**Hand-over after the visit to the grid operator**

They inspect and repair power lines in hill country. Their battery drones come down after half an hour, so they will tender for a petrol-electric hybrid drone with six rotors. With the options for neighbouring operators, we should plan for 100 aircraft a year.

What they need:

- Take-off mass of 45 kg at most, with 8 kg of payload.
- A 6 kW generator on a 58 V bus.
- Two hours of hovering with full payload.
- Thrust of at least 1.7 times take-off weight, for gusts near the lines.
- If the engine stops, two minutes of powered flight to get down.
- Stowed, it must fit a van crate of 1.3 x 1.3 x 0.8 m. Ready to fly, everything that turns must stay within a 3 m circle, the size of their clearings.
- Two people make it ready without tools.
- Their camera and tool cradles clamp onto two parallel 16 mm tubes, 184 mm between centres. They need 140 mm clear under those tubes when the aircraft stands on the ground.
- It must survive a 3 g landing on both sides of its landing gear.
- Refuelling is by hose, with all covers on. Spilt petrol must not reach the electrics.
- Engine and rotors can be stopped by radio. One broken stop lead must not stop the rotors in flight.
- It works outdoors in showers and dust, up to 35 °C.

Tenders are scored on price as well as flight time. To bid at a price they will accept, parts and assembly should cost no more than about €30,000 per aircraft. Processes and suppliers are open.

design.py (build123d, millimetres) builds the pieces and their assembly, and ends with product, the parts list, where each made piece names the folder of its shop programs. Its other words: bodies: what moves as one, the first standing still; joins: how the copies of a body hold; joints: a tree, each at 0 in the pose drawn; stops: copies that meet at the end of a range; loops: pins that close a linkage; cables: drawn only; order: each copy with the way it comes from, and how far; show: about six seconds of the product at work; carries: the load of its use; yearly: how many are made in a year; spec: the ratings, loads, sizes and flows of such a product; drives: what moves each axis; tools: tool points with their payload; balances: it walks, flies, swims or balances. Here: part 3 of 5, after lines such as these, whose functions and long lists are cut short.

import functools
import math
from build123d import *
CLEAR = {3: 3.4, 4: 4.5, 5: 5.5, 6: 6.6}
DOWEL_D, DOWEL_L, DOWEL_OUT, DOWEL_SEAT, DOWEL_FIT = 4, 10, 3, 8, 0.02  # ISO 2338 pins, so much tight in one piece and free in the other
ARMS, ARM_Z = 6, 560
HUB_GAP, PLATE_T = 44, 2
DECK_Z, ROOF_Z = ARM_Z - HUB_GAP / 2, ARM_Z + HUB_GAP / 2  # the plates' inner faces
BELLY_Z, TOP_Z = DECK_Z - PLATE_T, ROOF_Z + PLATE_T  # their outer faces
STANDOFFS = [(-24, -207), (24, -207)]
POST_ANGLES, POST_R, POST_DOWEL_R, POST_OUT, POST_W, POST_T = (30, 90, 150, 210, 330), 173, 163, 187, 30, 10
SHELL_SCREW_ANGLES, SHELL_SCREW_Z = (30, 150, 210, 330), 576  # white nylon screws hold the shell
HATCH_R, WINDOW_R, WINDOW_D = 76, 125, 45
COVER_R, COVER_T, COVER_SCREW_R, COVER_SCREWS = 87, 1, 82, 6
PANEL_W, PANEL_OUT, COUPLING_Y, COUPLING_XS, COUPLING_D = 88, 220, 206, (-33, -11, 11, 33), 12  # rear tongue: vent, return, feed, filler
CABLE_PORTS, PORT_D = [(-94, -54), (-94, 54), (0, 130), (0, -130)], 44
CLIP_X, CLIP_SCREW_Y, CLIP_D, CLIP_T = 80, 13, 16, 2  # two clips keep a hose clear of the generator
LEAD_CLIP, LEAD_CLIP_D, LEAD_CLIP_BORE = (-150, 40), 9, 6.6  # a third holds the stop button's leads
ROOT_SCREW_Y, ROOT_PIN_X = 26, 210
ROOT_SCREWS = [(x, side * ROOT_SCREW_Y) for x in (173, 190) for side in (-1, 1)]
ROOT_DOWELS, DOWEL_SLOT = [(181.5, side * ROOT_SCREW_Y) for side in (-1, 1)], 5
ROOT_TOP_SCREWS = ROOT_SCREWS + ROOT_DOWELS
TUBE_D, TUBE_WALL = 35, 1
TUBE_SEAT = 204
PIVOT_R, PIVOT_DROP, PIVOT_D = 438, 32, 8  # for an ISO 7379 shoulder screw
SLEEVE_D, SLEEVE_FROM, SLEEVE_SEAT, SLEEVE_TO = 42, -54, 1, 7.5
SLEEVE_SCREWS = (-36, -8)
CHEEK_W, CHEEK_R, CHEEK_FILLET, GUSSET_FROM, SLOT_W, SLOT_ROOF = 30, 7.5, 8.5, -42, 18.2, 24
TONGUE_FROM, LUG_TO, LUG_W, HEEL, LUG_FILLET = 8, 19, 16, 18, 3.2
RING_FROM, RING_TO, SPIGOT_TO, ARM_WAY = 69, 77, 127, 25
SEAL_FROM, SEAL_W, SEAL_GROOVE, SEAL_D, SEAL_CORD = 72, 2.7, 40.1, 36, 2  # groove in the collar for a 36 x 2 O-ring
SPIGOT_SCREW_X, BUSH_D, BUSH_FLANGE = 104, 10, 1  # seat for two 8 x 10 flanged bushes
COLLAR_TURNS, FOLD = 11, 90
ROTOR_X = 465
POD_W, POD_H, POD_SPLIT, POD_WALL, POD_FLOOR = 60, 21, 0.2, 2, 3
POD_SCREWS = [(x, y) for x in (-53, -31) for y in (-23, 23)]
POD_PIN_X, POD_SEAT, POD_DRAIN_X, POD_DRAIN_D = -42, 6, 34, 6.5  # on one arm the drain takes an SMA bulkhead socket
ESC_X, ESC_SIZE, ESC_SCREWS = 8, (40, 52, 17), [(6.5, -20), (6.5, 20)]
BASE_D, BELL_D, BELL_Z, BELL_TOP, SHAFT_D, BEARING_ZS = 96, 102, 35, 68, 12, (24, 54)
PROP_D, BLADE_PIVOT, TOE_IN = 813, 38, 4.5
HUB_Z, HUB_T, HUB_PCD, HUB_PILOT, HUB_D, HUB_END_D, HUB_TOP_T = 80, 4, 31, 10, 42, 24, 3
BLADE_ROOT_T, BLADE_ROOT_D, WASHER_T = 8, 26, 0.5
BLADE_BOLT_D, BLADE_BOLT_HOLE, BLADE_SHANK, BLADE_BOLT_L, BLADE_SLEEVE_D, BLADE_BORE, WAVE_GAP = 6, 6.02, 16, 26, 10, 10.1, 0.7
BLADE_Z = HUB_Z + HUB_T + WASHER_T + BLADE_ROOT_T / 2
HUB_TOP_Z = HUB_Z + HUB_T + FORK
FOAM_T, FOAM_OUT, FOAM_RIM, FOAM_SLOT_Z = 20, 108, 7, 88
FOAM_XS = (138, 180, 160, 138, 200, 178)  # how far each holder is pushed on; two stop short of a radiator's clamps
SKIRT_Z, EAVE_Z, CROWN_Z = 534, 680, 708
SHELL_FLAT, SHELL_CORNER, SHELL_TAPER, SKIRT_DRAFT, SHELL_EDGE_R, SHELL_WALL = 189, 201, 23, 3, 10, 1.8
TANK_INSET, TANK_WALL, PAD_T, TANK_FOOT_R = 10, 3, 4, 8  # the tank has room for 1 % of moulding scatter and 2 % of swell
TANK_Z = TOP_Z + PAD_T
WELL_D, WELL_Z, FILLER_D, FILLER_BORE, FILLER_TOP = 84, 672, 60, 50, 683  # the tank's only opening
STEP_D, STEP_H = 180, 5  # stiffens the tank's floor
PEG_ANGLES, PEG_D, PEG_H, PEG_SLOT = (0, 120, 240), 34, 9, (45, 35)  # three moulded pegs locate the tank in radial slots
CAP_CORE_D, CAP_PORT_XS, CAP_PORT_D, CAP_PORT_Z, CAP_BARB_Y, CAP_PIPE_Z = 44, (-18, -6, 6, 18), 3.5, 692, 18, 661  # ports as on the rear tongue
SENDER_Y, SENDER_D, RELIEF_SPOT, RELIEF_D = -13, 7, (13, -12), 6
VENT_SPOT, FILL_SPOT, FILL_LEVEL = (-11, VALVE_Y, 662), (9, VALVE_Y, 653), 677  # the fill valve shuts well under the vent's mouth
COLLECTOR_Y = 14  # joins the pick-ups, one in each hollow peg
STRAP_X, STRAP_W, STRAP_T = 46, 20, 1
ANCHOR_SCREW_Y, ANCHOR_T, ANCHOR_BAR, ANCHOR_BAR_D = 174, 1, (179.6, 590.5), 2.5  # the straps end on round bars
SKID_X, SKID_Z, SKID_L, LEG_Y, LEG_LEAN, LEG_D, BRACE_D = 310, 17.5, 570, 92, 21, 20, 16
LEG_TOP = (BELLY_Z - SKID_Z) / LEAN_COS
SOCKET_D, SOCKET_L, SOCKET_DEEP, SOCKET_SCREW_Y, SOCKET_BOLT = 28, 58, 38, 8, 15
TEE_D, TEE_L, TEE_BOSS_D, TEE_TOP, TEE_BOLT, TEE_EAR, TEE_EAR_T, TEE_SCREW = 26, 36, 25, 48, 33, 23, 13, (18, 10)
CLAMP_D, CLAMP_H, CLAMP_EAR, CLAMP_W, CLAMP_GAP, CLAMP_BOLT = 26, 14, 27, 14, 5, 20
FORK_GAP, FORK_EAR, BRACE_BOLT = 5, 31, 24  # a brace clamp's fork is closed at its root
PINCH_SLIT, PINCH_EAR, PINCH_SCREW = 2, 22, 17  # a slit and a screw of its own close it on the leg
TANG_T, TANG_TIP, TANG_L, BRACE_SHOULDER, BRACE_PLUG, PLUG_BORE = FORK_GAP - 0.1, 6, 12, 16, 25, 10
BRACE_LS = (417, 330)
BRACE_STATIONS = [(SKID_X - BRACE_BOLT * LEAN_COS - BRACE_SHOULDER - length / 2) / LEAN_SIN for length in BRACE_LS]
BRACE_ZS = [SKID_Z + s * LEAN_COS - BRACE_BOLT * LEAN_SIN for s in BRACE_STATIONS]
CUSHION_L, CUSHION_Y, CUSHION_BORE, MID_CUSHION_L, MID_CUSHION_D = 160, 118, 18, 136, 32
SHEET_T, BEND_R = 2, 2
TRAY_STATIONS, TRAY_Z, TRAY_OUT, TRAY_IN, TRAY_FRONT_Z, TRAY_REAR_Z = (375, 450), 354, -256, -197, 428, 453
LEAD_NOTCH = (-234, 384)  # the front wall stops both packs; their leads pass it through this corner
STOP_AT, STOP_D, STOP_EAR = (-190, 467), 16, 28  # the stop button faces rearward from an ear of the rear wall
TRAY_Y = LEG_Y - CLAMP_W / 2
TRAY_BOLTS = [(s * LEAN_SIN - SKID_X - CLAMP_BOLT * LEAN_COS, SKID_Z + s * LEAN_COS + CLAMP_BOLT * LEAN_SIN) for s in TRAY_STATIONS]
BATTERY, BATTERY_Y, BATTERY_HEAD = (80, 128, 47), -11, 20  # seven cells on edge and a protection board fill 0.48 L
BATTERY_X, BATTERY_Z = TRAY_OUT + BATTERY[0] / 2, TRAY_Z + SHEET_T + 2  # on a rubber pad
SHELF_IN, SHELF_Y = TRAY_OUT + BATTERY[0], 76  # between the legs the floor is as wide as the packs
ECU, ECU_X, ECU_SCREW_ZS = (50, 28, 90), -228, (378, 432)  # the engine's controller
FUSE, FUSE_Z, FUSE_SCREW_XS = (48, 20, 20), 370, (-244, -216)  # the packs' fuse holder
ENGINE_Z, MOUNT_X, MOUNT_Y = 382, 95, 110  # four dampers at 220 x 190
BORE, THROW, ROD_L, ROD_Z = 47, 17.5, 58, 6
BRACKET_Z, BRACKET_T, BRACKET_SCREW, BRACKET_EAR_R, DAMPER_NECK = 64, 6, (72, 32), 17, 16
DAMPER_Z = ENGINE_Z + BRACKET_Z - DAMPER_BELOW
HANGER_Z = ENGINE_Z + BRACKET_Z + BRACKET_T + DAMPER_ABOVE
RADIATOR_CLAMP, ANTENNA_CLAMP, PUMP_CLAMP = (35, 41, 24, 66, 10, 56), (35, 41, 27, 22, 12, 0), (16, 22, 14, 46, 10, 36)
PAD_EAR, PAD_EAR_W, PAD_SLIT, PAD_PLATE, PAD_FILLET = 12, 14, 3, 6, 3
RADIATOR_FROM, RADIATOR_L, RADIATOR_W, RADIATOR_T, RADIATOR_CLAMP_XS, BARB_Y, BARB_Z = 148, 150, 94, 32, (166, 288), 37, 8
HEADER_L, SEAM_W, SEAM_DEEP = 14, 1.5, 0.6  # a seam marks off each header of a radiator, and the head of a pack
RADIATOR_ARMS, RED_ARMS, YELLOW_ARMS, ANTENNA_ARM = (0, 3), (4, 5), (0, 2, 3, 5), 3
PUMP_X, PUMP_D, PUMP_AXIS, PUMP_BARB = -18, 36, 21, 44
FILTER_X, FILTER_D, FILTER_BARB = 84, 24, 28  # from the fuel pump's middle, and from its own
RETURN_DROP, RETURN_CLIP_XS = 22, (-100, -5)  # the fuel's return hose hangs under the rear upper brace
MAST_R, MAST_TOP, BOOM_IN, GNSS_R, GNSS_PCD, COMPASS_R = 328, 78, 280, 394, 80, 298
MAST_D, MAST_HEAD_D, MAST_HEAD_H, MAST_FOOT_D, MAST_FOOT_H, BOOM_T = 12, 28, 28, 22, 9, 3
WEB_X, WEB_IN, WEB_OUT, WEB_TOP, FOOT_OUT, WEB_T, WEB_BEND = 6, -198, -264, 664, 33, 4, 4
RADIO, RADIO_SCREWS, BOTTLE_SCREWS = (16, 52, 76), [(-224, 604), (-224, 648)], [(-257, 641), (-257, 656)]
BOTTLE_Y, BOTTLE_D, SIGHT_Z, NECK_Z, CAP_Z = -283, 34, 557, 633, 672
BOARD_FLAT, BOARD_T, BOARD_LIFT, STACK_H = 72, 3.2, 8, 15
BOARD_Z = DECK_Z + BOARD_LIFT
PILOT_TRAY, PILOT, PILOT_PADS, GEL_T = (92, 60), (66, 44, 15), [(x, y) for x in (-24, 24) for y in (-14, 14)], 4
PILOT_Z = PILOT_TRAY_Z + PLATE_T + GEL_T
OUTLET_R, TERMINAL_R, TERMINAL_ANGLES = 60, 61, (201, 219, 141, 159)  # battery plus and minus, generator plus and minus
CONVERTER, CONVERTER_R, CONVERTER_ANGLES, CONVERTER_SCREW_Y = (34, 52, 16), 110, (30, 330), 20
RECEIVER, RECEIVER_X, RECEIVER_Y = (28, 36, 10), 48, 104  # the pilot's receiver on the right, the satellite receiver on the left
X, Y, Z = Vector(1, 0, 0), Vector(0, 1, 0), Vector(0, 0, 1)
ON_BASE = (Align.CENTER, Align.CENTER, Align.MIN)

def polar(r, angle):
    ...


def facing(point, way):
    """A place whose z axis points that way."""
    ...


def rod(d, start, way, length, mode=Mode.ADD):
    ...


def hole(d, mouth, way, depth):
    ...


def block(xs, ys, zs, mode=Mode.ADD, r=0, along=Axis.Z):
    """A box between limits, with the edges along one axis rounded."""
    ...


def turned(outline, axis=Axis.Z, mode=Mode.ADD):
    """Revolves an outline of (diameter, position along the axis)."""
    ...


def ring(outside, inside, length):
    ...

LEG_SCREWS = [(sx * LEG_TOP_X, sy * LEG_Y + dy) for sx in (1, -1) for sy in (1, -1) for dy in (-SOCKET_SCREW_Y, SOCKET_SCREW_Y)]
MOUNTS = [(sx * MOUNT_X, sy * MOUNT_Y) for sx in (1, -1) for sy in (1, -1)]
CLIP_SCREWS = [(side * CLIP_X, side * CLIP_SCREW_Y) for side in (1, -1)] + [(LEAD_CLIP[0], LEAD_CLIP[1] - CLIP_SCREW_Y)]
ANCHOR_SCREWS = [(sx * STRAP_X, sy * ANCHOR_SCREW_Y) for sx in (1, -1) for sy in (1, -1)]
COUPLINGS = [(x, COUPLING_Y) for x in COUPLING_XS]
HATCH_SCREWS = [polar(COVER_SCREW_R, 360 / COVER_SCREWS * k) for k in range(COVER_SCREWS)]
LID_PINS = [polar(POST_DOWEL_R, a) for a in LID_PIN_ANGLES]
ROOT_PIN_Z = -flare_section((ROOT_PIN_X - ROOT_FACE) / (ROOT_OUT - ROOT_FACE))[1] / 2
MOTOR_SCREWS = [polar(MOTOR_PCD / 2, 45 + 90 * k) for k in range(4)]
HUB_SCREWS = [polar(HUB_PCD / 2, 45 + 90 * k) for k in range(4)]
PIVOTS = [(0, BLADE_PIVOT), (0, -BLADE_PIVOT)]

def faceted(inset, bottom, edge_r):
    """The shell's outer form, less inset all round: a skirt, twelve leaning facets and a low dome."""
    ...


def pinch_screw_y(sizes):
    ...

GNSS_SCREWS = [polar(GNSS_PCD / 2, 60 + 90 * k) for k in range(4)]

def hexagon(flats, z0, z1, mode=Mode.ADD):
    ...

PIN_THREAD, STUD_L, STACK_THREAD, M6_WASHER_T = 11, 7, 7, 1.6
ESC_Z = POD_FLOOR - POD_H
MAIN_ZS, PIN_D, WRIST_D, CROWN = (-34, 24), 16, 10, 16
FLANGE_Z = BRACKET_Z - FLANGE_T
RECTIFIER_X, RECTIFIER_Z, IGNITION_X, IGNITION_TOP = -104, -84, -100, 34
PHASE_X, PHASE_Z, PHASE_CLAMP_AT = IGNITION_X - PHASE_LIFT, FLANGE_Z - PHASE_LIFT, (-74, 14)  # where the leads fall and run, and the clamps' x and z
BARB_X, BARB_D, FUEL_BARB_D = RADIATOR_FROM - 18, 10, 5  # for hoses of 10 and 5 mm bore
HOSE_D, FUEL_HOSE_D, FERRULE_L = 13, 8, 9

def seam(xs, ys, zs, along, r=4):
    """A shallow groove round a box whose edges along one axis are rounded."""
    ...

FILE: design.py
def pump(barb):
    """z stands on the clamp's pad; the two barbs lie along x."""
    with BuildPart() as part:
        block((-7, 7), (-24, 24), (0, 9))
        rod(PUMP_D, (-26, 0, PUMP_AXIS), X, 52)
        rod(PUMP_D + 4, (14, 0, PUMP_AXIS), X, 16)
        rod(barb, (-PUMP_BARB, 0, PUMP_AXIS), X, 2 * PUMP_BARB)
        for side in (-1, 1):
            hole(4, (0, side * PUMP_CLAMP[5] / 2, 0), Z, 8)
    return part.part


def make_fuel_filter():
    half = [(FILTER_D, 13), (FUEL_BARB_D, 17), (FUEL_BARB_D, FILTER_BARB), (0, FILTER_BARB)]
    with BuildPart() as part:
        turned([(d, -s) for d, s in half[::-1]] + half, Axis.X)
    return part.part


def brace_clip(bore, span):
    """One ring round a filter or a hose, one round the brace."""
    with BuildPart() as part:
        block((-5, 5), (-2, 2), (-span, 0))
        for d, z in ((bore, 0), (BRACE_D, -span)):
            rod(d + 4, (-5, 0, z), X, 10)
            hole(d, (-5, 0, z), X, 10)
    return part.part


def make_bottle_neck():
    with BuildPart() as part:
        turned([(24, NECK_Z - 6), (BOTTLE_D - 4, NECK_Z - 6), (BOTTLE_D - 4, NECK_Z), (BOTTLE_D - 2, NECK_Z), (BOTTLE_D - 2, NECK_Z + 2), (BOTTLE_D - 4, NECK_Z + 3),
                (BOTTLE_D - 2, NECK_Z + 4), (BOTTLE_D - 2, NECK_Z + 6), (28, NECK_Z + 8), (28, NECK_Z + 14), (38, NECK_Z + 18), (38, CAP_Z - 3), (44, CAP_Z - 3), (44, CAP_Z), (24, CAP_Z)])
        block((-4, WEB_X), (13, BOTTLE_SCREWS[0][0] - BOTTLE_Y + 5), (NECK_Z + 2, WEB_TOP - 2))
        rod(6, (0, -14, NECK_Z + 24), -Y, 16)
        hole(3.5, (0, -30, NECK_Z + 24), Y, 10)
        for y, z in BOTTLE_SCREWS:
            hole(4, (WEB_X, y - BOTTLE_Y, z), -X, 8)
    return part.part


def make_bottle_sight():
    return ring(BOTTLE_D, BOTTLE_D - 4, NECK_Z - SIGHT_Z)


BOTTLE_FOOT, BOTTLE_BARB_Z = SIGHT_Z - 56, SIGHT_Z - 38
BOTTLE_RETURN = (*polar(30, 120), BOTTLE_BARB_Z)


def make_bottle_foot():
    with BuildPart() as part:
        turned([(8, BOTTLE_FOOT), (BARB_D, BOTTLE_FOOT), (BARB_D, SIGHT_Z - 46), (22, SIGHT_Z - 44), (22, SIGHT_Z - 30), (24, SIGHT_Z - 29), (24, SIGHT_Z - 26), (22, SIGHT_Z - 25),
                (22, SIGHT_Z - 22), (26, SIGHT_Z - 20), (26, SIGHT_Z - 10), (BOTTLE_D, SIGHT_Z - 6), (BOTTLE_D, SIGHT_Z),
                (BOTTLE_D - 4, SIGHT_Z), (BOTTLE_D - 4, SIGHT_Z + 6), (8, SIGHT_Z + 6)])
        rod(BARB_D, BOTTLE_RETURN, polar(-1, 120), 22)
    return part.part


def make_bottle_cap():
    with BuildPart() as part:
        turned([(0, CAP_Z - 12), (24, CAP_Z - 12), (24, CAP_Z), (48, CAP_Z), (48, CAP_Z + 4), (46, CAP_Z + 5), (42, CAP_Z + 5), (40, CAP_Z + 9), (37, CAP_Z + 9), (36, CAP_Z + 8), (0, CAP_Z + 8)])
        block((-8, 8), (-33, 33), (CAP_Z, CAP_Z + 3), r=6)
    return part.part


CAP_FOOT, CAP_DECK = FILLER_TOP - 10, FILLER_TOP + 3
CLUNK_D, CLUNK_H, CLUNK_BARB, CLUNK_PORT_Z = 22, 24, 20.5, 19
COLLECTOR_D, COLLECTOR_H, COLLECTOR_BARB, COLLECTOR_PORT_Z, COLLECTOR_TOP = 14, 14, 17, 7, 24
PICKUP_D, PICKUP_BARB_D = 7, 4.5  # the hoses in the tank
COUPLING_TOP, COUPLING_MOUTH, COUPLING_END = 22, -18, -44  # from the top of the rear tongue


def make_fuel_cap():
    """The rubber ring of the expanding cap. The manifold's nut swells it under the neck's lip."""
    with BuildPart() as part:
        turned([(CAP_CORE_D, CAP_FOOT), (FILLER_BORE - 1, CAP_FOOT), (FILLER_BORE + 2.5, FILLER_TOP - 6), (FILLER_BORE + 1, FILLER_TOP - 4), (FILLER_BORE + 1, FILLER_TOP),
                (FILLER_D, FILLER_TOP), (FILLER_D, FILLER_TOP + 1), (CAP_CORE_D, FILLER_TOP + 1)])
    return part.part


def make_cap_manifold():
    """The cap's core, with a barb outside and a pipe inside for vent, return, feed and filler."""
    with BuildPart() as part:
        turned([(0, CAP_FOOT - 2), (FILLER_BORE - 2, CAP_FOOT - 2), (FILLER_BORE - 2, CAP_FOOT), (CAP_CORE_D, CAP_FOOT), (CAP_CORE_D, FILLER_TOP + 1),
                (FILLER_D, FILLER_TOP + 1), (FILLER_D, CAP_DECK), (0, CAP_DECK)])
        block((-24, 24), (-5, 7), (CAP_DECK, CAP_PORT_Z + 5), r=2)
        with Locations((0, SENDER_Y, 0)):
            hexagon(14, CAP_DECK, CAP_DECK + 4)
        for x in CAP_PORT_XS:
            rod(FUEL_BARB_D, (x, 0, CAP_PORT_Z), Y, CAP_BARB_Y)
            rod(PICKUP_BARB_D, (x, 0, CAP_PIPE_Z), Z, CAP_FOOT - CAP_PIPE_Z)
            hole(CAP_PORT_D, (x, 0, CAP_PORT_Z), Y, CAP_BARB_Y)
            hole(CAP_PORT_D - 0.3, (x, 0, CAP_PIPE_Z), Z, CAP_PORT_Z - CAP_PIPE_Z + 2)
        hole(SENDER_D, (0, SENDER_Y, CAP_FOOT - 2), Z, CAP_PORT_Z - CAP_FOOT)
        hole(RELIEF_D, (*RELIEF_SPOT, CAP_FOOT - 2), Z, CAP_PORT_Z - CAP_FOOT)
    return part.part


def make_relief_valve():
    """Opens either way at 50 mbar, should the vent be blocked."""
    with BuildPart() as part:
        turned([(0, CAP_FOOT - 2), (RELIEF_D, CAP_FOOT - 2), (RELIEF_D, CAP_DECK), (9, CAP_DECK), (9, CAP_DECK + 9), (7, CAP_DECK + 10), (0, CAP_DECK + 10)])
        hole(4, (0, -5, CAP_DECK + 4), Y, 10)
    return part.part


def make_level_sender():
    with BuildPart() as part:
        turned([(0, TANK_Z + STEP_H + 8), (SENDER_D, TANK_Z + STEP_H + 8), (SENDER_D, CAP_DECK + 4), (12, CAP_DECK + 4), (12, CAP_PORT_Z + 5), (0, CAP_PORT_Z + 5)])
    return part.part


def make_vent_valve():
    """Stands on its stiff pipe in the tank's air space. It has no float: only a roll-over shuts it."""
    with BuildPart() as part:
        turned([(0, 0), (PICKUP_BARB_D, 0), (PICKUP_BARB_D, 10), (14, 12), (14, 22), (10, 24), (0, 24)])
    return part.part


def make_fill_valve():
    """Stands on the filler's stiff pipe. Its float shuts the filler, so the pump's pressure stays in the hose."""
    top = FILL_LEVEL - FILL_SPOT[2] + 6
    with BuildPart() as part:
        turned([(0, 0), (PICKUP_BARB_D, 0), (PICKUP_BARB_D, 10), (12, 11), (20, 14), (20, top - 2), (16, top), (0, top)])
    return part.part


COUPLING_BARB = [(COUPLING_D, -11), (COUPLING_D, 0), (10, 0), (10, COUPLING_TOP - 11), (FUEL_BARB_D, COUPLING_TOP - 10), (FUEL_BARB_D, COUPLING_TOP)]


def make_vent_union():
    """Takes the vent through the rear tongue. Its bore has no valve, so the tank can't be sealed here."""
    with BuildPart() as part:
        turned([(CAP_PORT_D, COUPLING_END), (FUEL_BARB_D, COUPLING_END), (FUEL_BARB_D, COUPLING_END + 10), (8, COUPLING_END + 11), (8, -13), *COUPLING_BARB, (CAP_PORT_D, COUPLING_TOP)])
        hexagon(14, 0, 5)
        hole(CAP_PORT_D, (0, 0, 0), Z, 5)
    return part.part


def make_fuel_socket():
    """A panel socket whose valve shuts when its plug is out; the tank's hose is on its top."""
    with BuildPart() as part:
        turned([(7, COUPLING_MOUTH), (COUPLING_D - 1.5, COUPLING_MOUTH), (COUPLING_D - 1.5, -11), *COUPLING_BARB, (0, COUPLING_TOP), (0, COUPLING_MOUTH + 10), (7, COUPLING_MOUTH + 10)])
        hexagon(14, 0, 5)
    return part.part


def coupling_plug(barb):
    """Clicks into a fuel socket: a valved plug with a barb, or the filler's dust plug."""
    tail = [(FUEL_BARB_D, COUPLING_END + 10), (FUEL_BARB_D, COUPLING_END), (0, COUPLING_END)] if barb else [(0, COUPLING_END + 11)]
    with BuildPart() as part:
        turned([(0, COUPLING_MOUTH + 10), (6, COUPLING_MOUTH + 10), (7, COUPLING_MOUTH + 9), (7, COUPLING_MOUTH), (14, COUPLING_MOUTH), (14, COUPLING_MOUTH - 8), (10, COUPLING_END + 11), *tail])
    return part.part


LINE_XS, LINE_Y, LINE_EYE, LINE_STATIONS = (0, -11, -22), -19, 8.6, (412, 275)  # vent, return and feed run behind the left rear leg


def make_line_clip():
    with BuildPart() as part:
        with BuildSketch():
            Circle(LEG_D / 2 + 2)
            Rectangle(6, -LINE_Y, align=(Align.CENTER, Align.MAX))
            with Locations((LINE_XS[1], LINE_Y)):
                SlotCenterToCenter(LINE_XS[0] - LINE_XS[2], FUEL_HOSE_D + 4)
            with Locations(*[(x, LINE_Y) for x in LINE_XS]):
                Circle(LINE_EYE / 2, mode=Mode.SUBTRACT)
            Circle(LEG_D / 2, mode=Mode.SUBTRACT)
        extrude(amount=3, both=True)
    return part.part


def make_vent_filter():
    """A sintered flame arrester on the vent's open end; it sits in the lower clip."""
    with BuildPart() as part:
        turned([(0, 0), (FUEL_BARB_D, 0), (FUEL_BARB_D, -10), (11, -10), (11, -12), (LINE_EYE, -12), (LINE_EYE, -19), (6, -30), (0, -30)])
    return part.part


def make_fuel_clunk():
    """A weighted pick-up that stands in a sump. Its wet mesh passes petrol, and holds back air while it is uncovered."""
    with BuildPart() as part:
        turned([(0, 0), (CLUNK_D - 2, 0), (CLUNK_D, 1), (CLUNK_D, 2), (CLUNK_D - 2, 2), (CLUNK_D - 2, 7), (CLUNK_D, 7), (CLUNK_D, CLUNK_H - 2), (CLUNK_D - 4, CLUNK_H), (0, CLUNK_H)])
        rod(PICKUP_BARB_D, (0, 0, CLUNK_PORT_Z), X, CLUNK_BARB)
    return part.part


def make_fuel_collector():
    """Joins the three pick-ups' springy nylon pipes to the feed; it stands on the tank's floor."""
    with BuildPart() as part:
        turned([(0, 0), (COLLECTOR_D, 0), (COLLECTOR_D, COLLECTOR_H), (PICKUP_BARB_D, COLLECTOR_H), (PICKUP_BARB_D, COLLECTOR_TOP), (0, COLLECTOR_TOP)])
        for angle in PEG_ANGLES:
            rod(PICKUP_BARB_D, (0, 0, COLLECTOR_PORT_Z), polar(1, angle), COLLECTOR_BARB)
    return part.part


def make_tank_strap():
    y, z = ANCHOR_BAR
    outer, inner = faceted(TANK_INSET - STRAP_T, z, TANK_FOOT_R + STRAP_T), faceted(TANK_INSET, z - 1, TANK_FOOT_R)
    with BuildPart() as part:
        block((STRAP_X - STRAP_W / 2, STRAP_X + STRAP_W / 2), (-SHELL_FLAT, SHELL_FLAT), (DECK_Z, CROWN_Z))
        add(outer, mode=Mode.INTERSECT)
        add(inner, mode=Mode.SUBTRACT)
        for side in (-1, 1):
            rod(ANCHOR_BAR_D + 2 * STRAP_T + 0.1, (STRAP_X - STRAP_W / 2, side * y, z), X, STRAP_W)
            hole(ANCHOR_BAR_D, (STRAP_X - STRAP_W / 2, side * y, z), X, STRAP_W)
    return part.part


def make_strap_anchor():
    """A screw-on loop; y runs outward from its screw."""
    y, z, half = ANCHOR_BAR[0] - ANCHOR_SCREW_Y, ANCHOR_BAR[1] - TOP_Z, STRAP_W / 2 + 1
    with BuildPart() as part:
        block((-half - 2, half + 2), (-5, y + 3), (0, ANCHOR_T), r=2)
        for x in (-half - 2, half):
            block((x, x + 2), (y - 1.5, y + 1.5), (0, z + 1.5))
        rod(ANCHOR_BAR_D, (-half, y, z), X, 2 * half)
        hole(CLEAR[4], (0, 0, 0), Z, ANCHOR_T)
    return part.part


def case(size, r, holes=(), thread=4):
    """A plain electronics case on z = 0, with tapped holes in that face."""
    with BuildPart() as part:
        block((-size[0] / 2, size[0] / 2), (-size[1] / 2, size[1] / 2), (0, size[2]), r=r)
        chamfer(part.faces().sort_by(Axis.Z)[-1].edges(), 1)
        for x, y in holes:
            hole(thread, (x, y, 0), Z, 8)
    return part.part


def make_battery():
    xs, zs, head = (-BATTERY[0] / 2, BATTERY[0] / 2), (0, BATTERY[2]), BATTERY_HEAD - BATTERY[1] / 2
    with BuildPart() as part:
        block(xs, (-BATTERY[1] / 2, BATTERY[1] / 2), zs, r=4, along=Axis.Y)
        seam(xs, (head, head + SEAM_W), zs, Axis.Y)
    return part.part


def make_battery_pad():
    with BuildPart() as part:
        block((TRAY_OUT, SHELF_IN), (2 - SHELF_Y, BATTERY_Y + BATTERY[1] / 2), (TRAY_Z + SHEET_T, BATTERY_Z), r=3)
    return part.part


def make_end_pad():
    """Keeps the packs off the front wall, its screw heads and the leg's clamp."""
    with BuildPart() as part:
        with BuildSketch(Plane.XZ.offset(TRAY_Y - SHEET_T)):
            with Locations((LEAD_NOTCH[0] + 2, BATTERY_Z + 2)):
                RectangleRounded(TRAY_IN - LEAD_NOTCH[0] - 5, TRAY_FRONT_Z - BATTERY_Z - 4, 3, align=(Align.MIN, Align.MIN))
            with Locations((FUSE_SCREW_XS[1], FUSE_Z)):
                Circle(5, mode=Mode.SUBTRACT)
        extrude(amount=BATTERY[1] / 2 - BATTERY_Y - TRAY_Y + SHEET_T)
    return part.part


def make_rear_pad():
    """Keeps the packs off the engine controller's face"""
    half, high = ECU[0] / 2 - 4, ECU[2] / 2 - 4
    with BuildPart() as part:
        block((-half, half), (-high, high), (ECU[1], TRAY_Y - SHEET_T - BATTERY_Y - BATTERY[1] / 2), r=3)
    return part.part


def make_battery_strap():
    x0, x1, z1 = TRAY_OUT, BATTERY_X + BATTERY[0] / 2, BATTERY_Z + 2 * BATTERY[2]
    with BuildPart() as part:
        block((x0 - 1.5, x1 + 1.5), (-36, 14), (TRAY_Z - 1.5, z1 + 1.5), r=2, along=Axis.Y)
        block((x0, x1), (-36, 14), (TRAY_Z, z1), Mode.SUBTRACT)
    return part.part


SMALL_PLUG, ARM_PLUG, PHASE_PLUG, BIG_PLUG = (20, 10, 5), (28, 16, 8), (24, 18, 8), (44, 26, 13)  # XT30, XT60, MR60, and a pair with 8 mm contacts, each mated
SIGNAL_D, SIGNAL_L, BIG_LEAD_Y, BIG_LEAD_D = 7, 10, 6.5, 8


def plug(length, width, height):
    """A mated pair of keyed power plugs; x runs along the leads."""
    half, key = width / 2, 0.3 * height
    with BuildPart() as part:
        with BuildSketch(Plane.YZ):
            Polygon((-half, 0), (half - key, 0), (half, key), (half, height - key), (half - key, height), (-half, height), align=None)
        extrude(amount=length)
    return part.part


def make_signal_plug():
    """A keyed, latching plug, mated with the socket that stands on its unit."""
    with BuildPart() as part:
        turned([(0, 0), (SIGNAL_D - 1, 0), (SIGNAL_D - 1, 2), (SIGNAL_D, 2), (SIGNAL_D, SIGNAL_L - 3), (SIGNAL_D - 2, SIGNAL_L), (0, SIGNAL_L)])
        block((SIGNAL_D / 2 - 0.8, SIGNAL_D), (-SIGNAL_D, SIGNAL_D), (0, SIGNAL_L), Mode.SUBTRACT)
    return part.part


TERMINAL_W, TERMINAL_LUG, LUG_BARREL, BOOT_WALL, BOOT_GRIP = 13, (20, 0, 9), 9, 1.5, 0.3


def make_terminal():
    """An M8 solder terminal with its ring lug and screw. Two cheeks keep the lug from turning."""
    half = TERMINAL_W / 2
    with BuildPart() as part:
        block((-half, half), (-half, half), (0, 7))
        block((-half, 16), (1 - half, half - 1), (7, 9))
        for ys in ((-half, 1 - half), (half - 1, half)):
            block((3, half), ys, (7, 12))
        rod(12, (0, 0, 9), Z, 4)
        rod(LUG_BARREL, TERMINAL_LUG, -X, 10)
    return part.part


def make_terminal_boot():
    """Covers a terminal down to the board. It is stretched over the terminal's sides, and snaps over the lug's barrel and the lead."""
    half, top, z = TERMINAL_W / 2 - BOOT_GRIP, TERMINAL_LUG[2] + LUG_BARREL / 2, TERMINAL_LUG[2]
    with BuildPart() as part:
        block((-half - BOOT_WALL, 16 + BOOT_WALL), (-half - BOOT_WALL, half + BOOT_WALL), (0, top + BOOT_WALL), r=2)
        rod(LUG_BARREL + 2 * (BOOT_WALL - BOOT_GRIP), (16, 0, z), X, 7)
        block((-half, 16), (-half, half), (0, top), Mode.SUBTRACT)
        hole(LUG_BARREL - 2 * BOOT_GRIP, (16, 0, z), X, 7)
        block((16, 23), (-BIG_LEAD_D / 2, BIG_LEAD_D / 2), (0, z), Mode.SUBTRACT)
    return part.part


FUSE_HOLES = [(x - sum(FUSE_SCREW_XS) / 2, 0) for x in FUSE_SCREW_XS]
FUSE_LEADS, FUSE_LEAD_Z, SENSOR_W, SENSOR_H = (-7, 14), 11, 18, 12


def make_fuse_holder():
    """z stands out of the tray's wall. Both leads enter from below, one of them through the Hall sensor."""
    body, x, foot = case(FUSE, 3, FUSE_HOLES), FUSE_LEADS[1], -FUSE[1] / 2
    with BuildPart() as part:
        add(body)
        block((x - SENSOR_W / 2, x + SENSOR_W / 2), (foot - SENSOR_H, foot + 2), (FUSE_LEAD_Z - SENSOR_W / 2, FUSE_LEAD_Z + SENSOR_W / 2), r=3, along=Axis.Y)
        hole(BIG_LEAD_D + 1, (x, foot, FUSE_LEAD_Z), -Y, SENSOR_H)
    return part.part


STOP_BACK = 28


def make_stop_button():
    """z stands out of the panel."""
    with BuildPart() as part:
        turned([(0, -STOP_BACK), (STOP_D - 2, -STOP_BACK), (STOP_D - 2, -10), (STOP_D, -10), (STOP_D, 0), (STOP_D + 4, 0), (STOP_D + 4, 5), (12, 5), (12, 10),
                (STOP_D + 8, 10), (STOP_D + 8, 14), (STOP_D, 17), (0, 18)])
    return part.part


GNSS_RIM = 5

def make_gnss_base():
    with BuildPart() as part:
        turned([(0, -14), (10, -14), (10, 0), (92, 0), (92, GNSS_RIM - 1), (88, GNSS_RIM), (72, GNSS_RIM), (72, 8), (0, 8)])
        rod(5, (0, 0, -14), -Z, 22)
        for x, y in GNSS_SCREWS:
            hole(CLEAR[3], (x, y, 0), Z, GNSS_RIM)
    return part.part


def make_gnss_dome():
    with BuildPart() as part:
        Cylinder(33, 18, align=ON_BASE)
        fillet(part.edges().sort_by(Axis.Z)[-1], 7)
    return part.part


WHIP = [(0, 0, -26), (-6, 0, -60), (-108, 0, -130)]
SMA_D, SMA_PITCH, SMA_L = 6.35, 0.706, 11


def make_whip_socket():
    """SMA bulkhead socket, 1/4-36, through the pod's floor."""
    with BuildPart() as part:
        rod(SMA_D, (0, 0, POD_FLOOR), -Z, SMA_L)
        hexagon(8, POD_FLOOR, POD_FLOOR + 2)
        rod(4, (0, 0, POD_FLOOR + 2), Z, 6)
    return part.part


def make_whip_antenna():
    """Screws on its socket, and is bent back along the arm."""
    with BuildPart() as part:
        turned([(0, -9), (SMA_D, -9), (SMA_D, -3), (11, -3), (11, -14), (7, -18), (7, WHIP[0][2]), (0, WHIP[0][2])])
        for (a, b), d in zip(zip(WHIP, WHIP[1:]), (7, 6)):
            with Locations(a):
                Sphere(4.2)
            rod(d, a, Vector(b) - Vector(a), (Vector(b) - Vector(a)).length)
    return part.part


STICK_X, STICK_L = 19, 122


def make_stick_antenna():
    """Clips on a leg."""
    with BuildPart() as part:
        rod(9, (STICK_X, 0, 0), Z, STICK_L)
        hole(9, (STICK_X, 0, 12), Z, SEAM_W)
        rod(9 - 2 * SEAM_DEEP, (STICK_X, 0, 12), Z, SEAM_W)
        for z in (20, 62):
            block((LEG_D / 2, STICK_X), (-2.5, 2.5), (z, z + 4))
            rod(LEG_D + 2, (0, 0, z), Z, 4)
        hole(LEG_D, (0, 0, 0), Z, STICK_L)
    return part.part


HOSE_Y, HOSE_Z = 8, -23.5


def make_hose_tie():
    """Round an inner arm and the two hoses under it."""
    with BuildPart() as part:
        for grow, mode in ((1.2, Mode.ADD), (0, Mode.SUBTRACT)):
            with BuildSketch(Plane.YZ):
                Circle(TUBE_D / 2 + grow)
                with Locations((0, HOSE_Z)):
                    SlotCenterToCenter(2 * HOSE_Y + 1, HOSE_D + 1 + 2 * grow)
                Polygon((-TUBE_D / 2 - grow, -1), (-HOSE_Y - HOSE_D / 2 - 1 - grow, HOSE_Z), (HOSE_Y + HOSE_D / 2 + 1 + grow, HOSE_Z), (TUBE_D / 2 + grow, -1), align=None)
            extrude(amount=4, mode=mode)
    return part.part


def p_clip(outside, bore):
    with BuildPart() as part:
        rod(outside, (-6, 0, -outside / 2), X, 12)
        block((-6, 6), (0, CLIP_SCREW_Y + 6), (-CLIP_T, 0))
        hole(bore, (-6, 0, -outside / 2), X, 12)
        hole(CLEAR[4], (0, CLIP_SCREW_Y, 0), -Z, CLIP_T)
    return part.part


def make_hose_clip():
    return p_clip(CLIP_D, HOSE_D + 0.4)


def make_lead_clip():
    return p_clip(LEAD_CLIP_D, LEAD_CLIP_BORE)


def ferrule(hose, barb):
    return ring(hose + 2.5, barb, FERRULE_L)


TAPE_LAP = 10


def tape(d, length):
    """Each turn laps the one before."""
    laps = round(length / TAPE_LAP)
    with BuildPart() as part:
        turned([(d, length), (d, 0), *[spot for k in range(laps) for spot in ((d + 1.2, length * k / laps), (d + 1.8, length * k / laps + 1.5))], (d + 1.2, length)])
    return part.part


# ---------------------------------------------------------------- places
ARM = [Pos(0, 0, ARM_Z) * Rot(0, 0, 360 / ARMS * n) for n in range(ARMS)]
HINGE = [arm * Pos(PIVOT_R, 0, 0) for arm in ARM]
OUTER = [hinge * Pos(0, 0, -PIVOT_DROP) * Rot(0, FOLD, 0) * Pos(0, 0, PIVOT_DROP) for hinge in HINGE]
POD = [outer * Pos(ROTOR_X, 0, 0) for outer in OUTER]
SENSE = [1 - 2 * (n % 2) for n in range(ARMS)]  # 1 turns anticlockwise, seen from above
BLADES = [[pod * Pos(0, side * BLADE_PIVOT, BLADE_Z) * Rot(0, 0, side * (180 + TOE_IN)) for side in (1, -1)] for pod in POD]
SIDES = [Rot(0, 0, 0), Rot(0, 0, 180)]
LEG = [side * Pos(SKID_X, y, SKID_Z) * Rot(0, -LEG_LEAN, 0) for side in SIDES for y in (-LEG_Y, LEG_Y)]  # right front, right rear, left rear, left front
SKID = [side * Pos(SKID_X, 0, SKID_Z) for side in SIDES]
BRACE_FORKS = [leg * Pos(0, 0, s) * Rot(0, 0, 180) for s in BRACE_STATIONS for leg in LEG]
BRACE_CLAMPS = [fork * Rot(180 * (1 - k % 2), 0, 0) for k, fork in enumerate(BRACE_FORKS)]  # each slit faces the other leg of its skid
TRAY_CLAMPS = [LEG[k] * Pos(0, 0, s) for k, s in ((3, TRAY_STATIONS[0]), (2, TRAY_STATIONS[0]), (2, TRAY_STATIONS[1]))]
TRAY_BOLT_HEADS = [facing((x, side * (TRAY_Y - SHEET_T), z), -side * Y) for side, (x, z) in ((-1, TRAY_BOLTS[0]), (1, TRAY_BOLTS[0]), (1, TRAY_BOLTS[1]))]
ENGINE = Pos(0, 0, ENGINE_Z)
CYLINDERS = [ENGINE * side * Rot(90, 0, 0) for side in SIDES]
ROD_LEAN = math.degrees(math.asin(THROW / ROD_L))
WRIST_Y = ROD_L * math.cos(math.radians(ROD_LEAN))
ALONG_X, UPRIGHT_RING = Rot(0, 90, 0), Plane(origin=(0, 0, 0), x_dir=Y, z_dir=X).location
RADIATORS = [OUTER[n] * Rot(180, 0, 0) for n in RADIATOR_ARMS]  # they hang under their arms, clear of the blades
RADIATOR_CLAMPS = [radiator * Pos(x, 0, 0) * UPRIGHT_RING for radiator in RADIATORS for x in RADIATOR_CLAMP_XS]
MAST_CLAMP = ARM[ANTENNA_ARM] * Pos(MAST_R, 0, 0) * UPRIGHT_RING
PUMP_CLAMPS = [side * Plane(origin=(PUMP_X, -LEG_Y, BRACE_ZS[1]), x_dir=-Z, z_dir=X).location for side in SIDES]
PUMPS = [side * Plane(origin=(PUMP_X, PUMP_CLAMP[2] - LEG_Y, BRACE_ZS[1]), x_dir=X, z_dir=Y).location for side in SIDES]
FILTER_PLACE = PUMPS[1] * Pos(FILTER_X, 0, PUMP_AXIS)
BOOM = ARM[ANTENNA_ARM] * Pos(0, 0, MAST_TOP)
BOTTLE = Pos(0, BOTTLE_Y, 0)
BOARD_TOP = BOARD_Z + BOARD_T
ECU_PLACE = Plane(origin=(ECU_X, TRAY_Y - SHEET_T, sum(ECU_SCREW_ZS) / 2), x_dir=X, z_dir=-Y).location
RADIO_PLACE = Plane(origin=(WEB_X, RADIO_SCREWS[0][0], (RADIO_SCREWS[0][1] + RADIO_SCREWS[1][1]) / 2), x_dir=-Y, z_dir=-X).location
ECU_HOLES = [(0, side * (ECU_SCREW_ZS[1] - ECU_SCREW_ZS[0]) / 2) for side in (-1, 1)]
RADIO_HOLES = [(0, side * (RADIO_SCREWS[1][1] - RADIO_SCREWS[0][1]) / 2) for side in (-1, 1)]
CONVERTER_HOLES = [(0, side * CONVERTER_SCREW_Y) for side in (-1, 1)]
FUSE_PLACE = Plane(origin=(sum(FUSE_SCREW_XS) / 2, -TRAY_Y, FUSE_Z), x_dir=X, z_dir=-Y).location
WHIP_PLACE = POD[ANTENNA_ARM] * Pos(POD_DRAIN_X, 0, -POD_H)
CLUNKS = [Rot(0, 0, a + 180) * Pos(-WINDOW_R, 0, TANK_Z + TANK_WALL - PEG_H) for a in PEG_ANGLES]
COLLECTOR = Pos(0, COLLECTOR_Y, TANK_Z + STEP_H + TANK_WALL)
COLLECTOR_PORTS = [COLLECTOR * Rot(0, 0, a) * Pos(COLLECTOR_BARB, 0, COLLECTOR_PORT_Z) for a in PEG_ANGLES]
PHASE_CLAMPS = [ENGINE * Plane(origin=(PHASE_CLAMP_AT[0], 0, FLANGE_Z), x_dir=-X, z_dir=-Z).location, ENGINE * Plane(origin=(IGNITION_X, 0, PHASE_CLAMP_AT[1]), x_dir=Z, z_dir=-X).location]
TERMINALS = [Rot(0, 0, a) * Pos(TERMINAL_R, 0, BOARD_TOP) for a in TERMINAL_ANGLES]
MAIN_PLUG = Plane(origin=(-182, -134, 346), x_dir=X, z_dir=-Y).location
SERIES_PLUG = Plane(origin=(-266, -134, 358), x_dir=-Z, z_dir=-Y).location
ISOLATOR_PLUG = Plane(origin=(-122, -62, 438), x_dir=Z, z_dir=-X).location
GENERATOR_PLUG = Plane(origin=(-136, -40, 480), x_dir=Y, z_dir=-X).location
STOP_PLACE = facing((STOP_AT[0], TRAY_Y, STOP_AT[1]), Y)
LINE_CLIPS = [LEG[2] * Pos(0, 0, s) for s in LINE_STATIONS]
VENT_END = LINE_CLIPS[1] * Pos(LINE_XS[0], LINE_Y, 15)
ESC_IN, ESC_TOP, PILOT_MID = ESC_X - ESC_SIZE[0] / 2, ESC_Z + ESC_SIZE[2], PILOT_Z + PILOT[2] / 2
PHASE_PLACE, POD_PLUG_PLACE, POD_SIGNAL_PLACE = Pos(-22, 0, ESC_TOP), Pos(-62, 0, -10), facing((-48, 3.5, 6), X)
ECU_FACE, ECU_MID, ECU_TOP = ECU_X + ECU[0] / 2, TRAY_Y - SHEET_T - ECU[1] / 2, (sum(ECU_SCREW_ZS) + ECU[2]) / 2


def row(names, start, step, outward):
    """Sockets side by side on one face of a unit."""
    return {name: facing(Vector(start) + step * k, outward) for k, name in enumerate(names)}


# Where the signal plugs sit, each named for what its lead goes to
RECEIVER_FACE, RECEIVER_MID, CONVERTER_TOP = RECEIVER_X - RECEIVER[0] / 2, DECK_Z + RECEIVER[2] / 2, DECK_Z + CONVERTER[2]
HUB_SOCKETS = (row(("5 V", "arm 1", "backup"), (PILOT[0] / 2, -14, PILOT_MID), 14 * Y, X) | row(("compass", "arm 4", "stop A", "stop B"), (-PILOT[0] / 2, -15, PILOT_MID), 10 * Y, -X)
               | row(("CAN", "arm 3", "GNSS", "RC stop", "RC", "arm 2"), (-25, PILOT[1] / 2, PILOT_MID), 10 * X, Y) | row(("arm 5", "radio", "arm 6"), (-18, -PILOT[1] / 2, PILOT_MID), 18 * X, -Y)
               | row(("RC out", "RC stop out", "RC kill", "RC antenna"), (RECEIVER_FACE, RECEIVER_Y - 12, RECEIVER_MID), 8 * Y, -X)
               | {"GNSS out": facing((-RECEIVER_FACE, RECEIVER_Y - 12, RECEIVER_MID), X), "GNSS antenna": facing((-RECEIVER_FACE - RECEIVER[0], RECEIVER_Y - 12, RECEIVER_MID), -X)}
               | {name: Rot(0, 0, CONVERTER_ANGLES[k]) * Pos(CONVERTER_R, y, CONVERTER_TOP) for name, k, y in (("12 V out", 0, 10), ("backup out", 0, -10), ("5 V out", 1, 0))})
ECU_SOCKETS = (row(("autopilot", "12 V"), (ECU_X, ECU_MID - 7, ECU_TOP), 14 * X, Z) | row(("stop", "level", "kill"), (ECU_X - 14, ECU_MID + 7, ECU_TOP), 14 * X, Z)
               | row(("rectifier", "lower pack", "coolant pump", "upper pack"), (ECU_FACE, ECU_MID - 8, 374), 18 * Z, X)
               | row(("current", "injector", "fuel pump", "ignition", "servo"), (ECU_FACE, ECU_MID + 3, 365), 18 * Z, X))
OUTER_SOCKETS = (row(("whip", "stick", "data"), (WEB_X - RADIO[0], -242, 596), 11 * Y, -X)
                 | {"compass out": facing((15 - COMPASS_R, 0, ARM_Z + MAST_TOP + BOOM_T + 9), X)})
SOCKETS = HUB_SOCKETS | ECU_SOCKETS | OUTER_SOCKETS
STICK_FROMS, RED_FROM, RED_L, YELLOW_FROM, YELLOW_L, TIE_R = (88, 188), 112, 170, 312, 90, 266
OUTER_TIE_R = 310  # arm 1 has its tie further out
PLAIN_ARMS = [n for n in range(ARMS) if n not in RADIATOR_ARMS]


def up(spots, z):
    return [Pos(x, y, z) for x, y in spots]


def down(spots, z):
    return [facing((x, y, z), -Z) for x, y in spots]


def on(frames, *places):
    return [frame * place for frame in frames for place in places]


def holder_place(n):
    return OUTER[n] * Plane(origin=(FOAM_XS[n] + FOAM_T / 2, 0, 0), x_dir=Z, z_dir=-SENSE[n] * X).location


def pinch_screw(sizes):
    return facing((PAD_EAR_W / 2, pinch_screw_y(sizes), 0), X)


def pad_screws(sizes):
    return [facing((side * sizes[5] / 2, sizes[2] - PAD_PLATE, 0), -Y) for side in (-1, 1)]


POSTS = [polar(POST_R, a) for a in POST_ANGLES]
SKIRT_AT_SCREW = SHELL_FLAT + (TOP_Z - SHELL_SCREW_Z + CLEAR[4]) * math.tan(math.radians(SKIRT_DRAFT))
PLACES = {
    "Lower plate": [Pos(0, 0, BELLY_Z)],
    "Upper plate": [Pos(0, 0, ROOF_Z)],
    "Window cup": up([polar(WINDOW_R, a) for a in PEG_ANGLES], ROOF_Z),
    "Hatch cover": [Pos(0, 0, TANK_Z)],
    "Hatch screw": up(HATCH_SCREWS, TANK_Z + COVER_T),
    "Bulkhead": [Plane(origin=(0, POST_OUT, DECK_Z), x_dir=-X, z_dir=Y).location],
    "Bulkhead screw": [facing((0, POST_OUT + PLATE_T, SHELL_SCREW_Z), Y)],
    "Grommet": up(CABLE_PORTS, BELLY_Z),
    "Hose clip": on(SIDES, Pos(CLIP_X, 0, BELLY_Z)),
    "Lead clip": [Pos(*LEAD_CLIP, BELLY_Z) * SIDES[1]],
    "Clip screw": down(CLIP_SCREWS, BELLY_Z - CLIP_T),
    "Clip nut": up(CLIP_SCREWS, DECK_Z),
    "Hub post": [Rot(0, 0, a) * Pos(0, 0, DECK_Z) for a in POST_ANGLES],
    "Front standoff": up(STANDOFFS, DECK_Z),
    "Post dowel": up([polar(POST_DOWEL_R, a) for a in POST_ANGLES], DECK_Z - DOWEL_OUT) + down(LID_PINS, ROOF_Z + DOWEL_OUT),
    "Tie block": [Pos(0, 0, ARM_Z) * turn for turn in (*SIDES, Rot(180, 0, 0), Rot(0, 180, 0))],
    "Lower hub screw": on(ARM, *down(ROOT_SCREWS, BELLY_Z - ARM_Z)) + down(POSTS + STANDOFFS, BELLY_Z),
    "Upper hub screw": on(ARM, *up(ROOT_TOP_SCREWS, TOP_Z - ARM_Z)) + up(POSTS + STANDOFFS[:1], TOP_Z),
    "Arm root": ARM,
    "Root dowel": on(ARM, *up(ROOT_DOWELS, -HUB_GAP / 2 - DOWEL_OUT)),
    "Root set screw": on(ARM, *down([(ROOT_PIN_X, 0)], ROOT_PIN_Z)),
    "Inner tube": on(ARM, Pos(TUBE_SEAT, 0, 0)),
    "Fixed hinge": HINGE,
    "Sleeve screw": on(HINGE, *up([(x, 0) for x in SLEEVE_SCREWS], SLEEVE_D / 2)),
    "Hinge pin": on(HINGE, facing((0, -CHEEK_W / 2, -PIVOT_DROP), -Y)),
    "Hinge washer": on(HINGE, facing((0, CHEEK_W / 2, -PIVOT_DROP), Y)),
    "Hinge nut": on(HINGE, facing((0, CHEEK_W / 2 + M6_WASHER_T, -PIVOT_DROP), Y)),
    "Moving hinge": OUTER,
    "Hinge bush": on(OUTER, *[facing((0, side * LUG_W / 2, -PIVOT_DROP), side * Y) for side in (-1, 1)]),
    "Cable guide": on(OUTER, Pos(TONGUE_FROM + 1, 0, 0) * ALONG_X),
    "Collar seal": on(OUTER, Pos(SEAL_FROM + SEAL_W / 2, 0, 0) * ALONG_X),
    "Lock collar": OUTER,
    "Outer tube": on(OUTER, Pos(RING_TO, 0, 0)),
    "Spigot screw": on(OUTER, *down([(SPIGOT_SCREW_X, 0)], -TUBE_D / 2)),
    "Pod": POD,
    "Pod cover": POD,
    "Pod screw": on(POD, *down(POD_SCREWS, -POD_SEAT)),
    "Pod set screw": on(POD, *down([(POD_PIN_X, 0)], -POD_H)),
    "Speed controller": POD,
    "Phase plug": on(POD, PHASE_PLACE),
    "Pod plug": on(POD, POD_PLUG_PLACE),
    "Pod signal plug": on(POD, POD_SIGNAL_PLACE),
    "Controller screw": on(POD, *down(ESC_SCREWS, -POD_H)),
    "Motor base": POD,
    "Motor stator": POD,
    "Motor winding": POD,
    "Motor bearing": on(POD, *[Pos(0, 0, z) for z in BEARING_ZS]),
    "Motor bell": POD,
    "Motor screw": on(POD, *down(MOTOR_SCREWS, POD_H - POD_FLOOR)),
    "Blade hub": on(POD, Pos(0, 0, HUB_Z)),
    "Hub top": on(POD, Pos(0, 0, HUB_TOP_Z)),
    "Hub screw": on(POD, *up(HUB_SCREWS, HUB_TOP_Z + HUB_TOP_T)),
    "Blade CCW": [blade for pair in BLADES[0::2] for blade in pair],
    "Blade CW": [blade for pair in BLADES[1::2] for blade in pair],
    "Blade washer": on(POD, *up(PIVOTS, HUB_Z + HUB_T), *up(PIVOTS, BLADE_Z + BLADE_ROOT_T / 2)),
    "Blade spring": on(POD, *up(PIVOTS, HUB_TOP_Z - (WAVE_GAP + WASHER_T) / 2)),
    "Blade sleeve": on(POD, *up(PIVOTS, HUB_Z + HUB_T)),
    "Blade bolt": on(POD, *up(PIVOTS, HUB_TOP_Z + HUB_TOP_T)),
    "Blade nut": on(POD, *down(PIVOTS, HUB_Z)),
    "Blade holder": [holder_place(n) for n in PLAIN_ARMS],
    "Radiator holder": [holder_place(n) for n in RADIATOR_ARMS],
    "Red tape": [OUTER[n] * Pos(RED_FROM, 0, 0) * ALONG_X for n in RED_ARMS],
    "Yellow tape": [OUTER[n] * Pos(YELLOW_FROM, 0, 0) * ALONG_X for n in YELLOW_ARMS],
    "Radiator": RADIATORS,
    "Radiator clamp": RADIATOR_CLAMPS,
    "Radiator pinch screw": on(RADIATOR_CLAMPS, pinch_screw(RADIATOR_CLAMP)),
    "Radiator screw": on(RADIATOR_CLAMPS, *pad_screws(RADIATOR_CLAMP)),
    "Radiator ferrule": [radiator * Pos(BARB_X, side * BARB_Y, BARB_Z) * ALONG_X for radiator in RADIATORS for side in (-1, 1)],
    "Whip socket": [WHIP_PLACE],
    "Whip nut": on([WHIP_PLACE], *down([(0, 0)], 0)),
    "Whip antenna": [WHIP_PLACE],
    "Hose tie": [ARM[n] * Pos(r, 0, 0) for n, r in zip(RADIATOR_ARMS, (OUTER_TIE_R, TIE_R))],
    "Arm tie": [ARM[2] * Pos(TIE_R - 3, 0, 0) * ALONG_X],
    "Shell": [Location()],
    "Shell screw": [Rot(0, 0, a) * facing((SKIRT_AT_SCREW, 0, SHELL_SCREW_Z), X) for a in SHELL_SCREW_ANGLES],
    "Tank pad": [Pos(0, 0, TOP_Z)],
    "Fuel tank": [Location()],
    "Fuel cap": [Location()],
    "Cap manifold": [Location()],
    "Level sender": [Pos(0, SENDER_Y, 0)],
    "Relief valve": [Pos(*RELIEF_SPOT)],
    "Fuel clunk": CLUNKS,
    "Fuel collector": [COLLECTOR],
    "Fill valve": [Pos(*FILL_SPOT)],
    "Vent valve": [Pos(*VENT_SPOT)],
    "Pick-up ferrule": (up([(CAP_PORT_XS[k], 0) for k in (0, 2, 3)], CAP_PIPE_Z) + on(CLUNKS, facing((CLUNK_BARB, 0, CLUNK_PORT_Z), -X)) + [Pos(*VENT_SPOT), Pos(*FILL_SPOT)]
                        + on(COLLECTOR_PORTS, facing((0, 0, 0), -X)) + on([COLLECTOR], *down([(0, 0)], COLLECTOR_TOP))),
    "Tank hose ferrule": [facing((x, CAP_BARB_Y, CAP_PORT_Z), -Y) for x in CAP_PORT_XS] + down(COUPLINGS, DECK_Z + COUPLING_TOP),
    "Vent union": up(COUPLINGS[:1], DECK_Z),
    "Vent union nut": down(COUPLINGS[:1], BELLY_Z),
    "Fuel socket": up(COUPLINGS[1:], DECK_Z),
    "Fuel socket nut": down(COUPLINGS[1:], BELLY_Z),
    "Fuel plug": up(COUPLINGS[1:3], DECK_Z),
    "Filler plug": up(COUPLINGS[3:], DECK_Z),
    "Line clip": LINE_CLIPS,
    "Return clip": [Pos(x, LEG_Y, BRACE_ZS[1] - RETURN_DROP) * Rot(180, 0, 0) for x in RETURN_CLIP_XS],
    "Vent filter": [VENT_END],
    "Tank strap": SIDES,
    "Strap anchor": [Pos(x, y, TOP_Z) * SIDES[y < 0] for x, y in ANCHOR_SCREWS],
    "Anchor screw": up(ANCHOR_SCREWS, TOP_Z + ANCHOR_T),
    "Anchor nut": down(ANCHOR_SCREWS, ROOF_Z),
    "Leg socket": on(LEG, Pos(0, 0, LEG_TOP - SOCKET_L)),
    "Socket screw": up(LEG_SCREWS, TOP_Z),
    "Socket bolt": on(LEG, facing((0, -SOCKET_D / 2, LEG_TOP - SOCKET_L + SOCKET_BOLT), -Y)),
    "Socket nut": on(LEG, facing((0, SOCKET_D / 2, LEG_TOP - SOCKET_L + SOCKET_BOLT), Y)),
    "Leg": on(LEG, Pos(0, 0, TEE_D / 2) * Rot(0, -90, 0)),
    "Skid tee": LEG,
    "Tee bolt": on(LEG, facing((0, -TEE_BOSS_D / 2, TEE_BOLT), -Y)),
    "Tee nut": on(LEG, facing((0, TEE_BOSS_D / 2, TEE_BOLT), Y)),
    "Tee screw": on(LEG, *up([(-TEE_SCREW[0], side * TEE_SCREW[1]) for side in (-1, 1)], TEE_EAR_T / 2)),
    "Skid": on(SKID, Pos(0, -SKID_L / 2, 0) * Rot(0, 0, 90)),
    "Skid sleeve": on(SKID, *[facing((0, side * CUSHION_Y, 0), side * Y) for side in (-1, 1)]),
    "Middle sleeve": on(SKID, facing((0, -MID_CUSHION_L / 2, 0), Y)),
    "Skid plug": on(SKID, *[facing((0, side * SKID_L / 2, 0), side * Y) for side in (-1, 1)]),
    "Green tape": on(SKID[1:], facing((0, -44, 0), Y)),
    "Skid tie": on(SKID[1:], facing((0, -CUSHION_Y - 12, 0.5), -Y)),
    "Leg clamp": TRAY_CLAMPS,
    "Brace clamp": BRACE_CLAMPS,
    "Brace pinch screw": on(BRACE_CLAMPS, facing((-CLAMP_W / 2, PINCH_SCREW, 0), -X)),
    "Brace bolt": on(BRACE_FORKS, facing((BRACE_BOLT, CLAMP_W / 2, 0), Y)),
    "Brace nut": on(BRACE_FORKS, facing((BRACE_BOLT, -CLAMP_W / 2, 0), -Y)),
    "Brace end": [Pos(0, y, z) * side * Pos(-length / 2 - BRACE_SHOULDER, 0, 0) for length, z in zip(BRACE_LS, BRACE_ZS) for y in (-LEG_Y, LEG_Y) for side in SIDES],
    "Lower brace": [Pos(-BRACE_LS[0] / 2, y, BRACE_ZS[0]) for y in (-LEG_Y, LEG_Y)],
    "Upper brace": [Pos(-BRACE_LS[1] / 2, y, BRACE_ZS[1]) for y in (-LEG_Y, LEG_Y)],
    "Stick antenna": [LEG[0] * Pos(0, 0, STICK_FROMS[0]) * Rot(0, 0, -50), LEG[2] * Pos(0, 0, STICK_FROMS[1]) * Rot(0, 0, -30)],
    "Battery tray": [Location()],
    "Tray bolt": TRAY_BOLT_HEADS,
    "Tray nut": on(TRAY_BOLT_HEADS, *down([(0, 0)], -SHEET_T - CLAMP_W)),
    "Battery pad": [Location()],
    "End pad": [Location()],
    "Battery": [Pos(BATTERY_X, BATTERY_Y, BATTERY_Z + k * BATTERY[2]) for k in range(2)],
    "Battery strap": [Location()],
    "Fuse holder": [FUSE_PLACE],
    "Fuse holder screw": on([FUSE_PLACE], *down(FUSE_HOLES, -SHEET_T)),
    "Engine controller": [ECU_PLACE],
    "Rear pad": [ECU_PLACE],
    "Engine controller screw": on([ECU_PLACE], *down(ECU_HOLES, -SHEET_T)),
    "Stop button": [STOP_PLACE],
    "Stop button nut": on([STOP_PLACE], *down([(0, 0)], -SHEET_T)),
    "Hanger post": up(MOUNTS, HANGER_Z),
    "Hanger screw": up(MOUNTS, TOP_Z),
    "Damper": up(MOUNTS, DAMPER_Z),
    "Damper washer": down(MOUNTS, DAMPER_Z),
    "Damper bolt": down(MOUNTS, DAMPER_Z - M6_WASHER_T),
    "Engine bracket": [ENGINE * side * Pos(0, 0, BRACKET_Z) for side in SIDES],
    "Bracket screw": on([ENGINE * side for side in SIDES], *up([(BRACKET_SCREW[0], s * BRACKET_SCREW[1]) for s in (-1, 1)], BRACKET_Z + BRACKET_T)),
    "Crankcase": [ENGINE],
    "Main bearing": [ENGINE * Pos(0, 0, z) for z in MAIN_ZS],
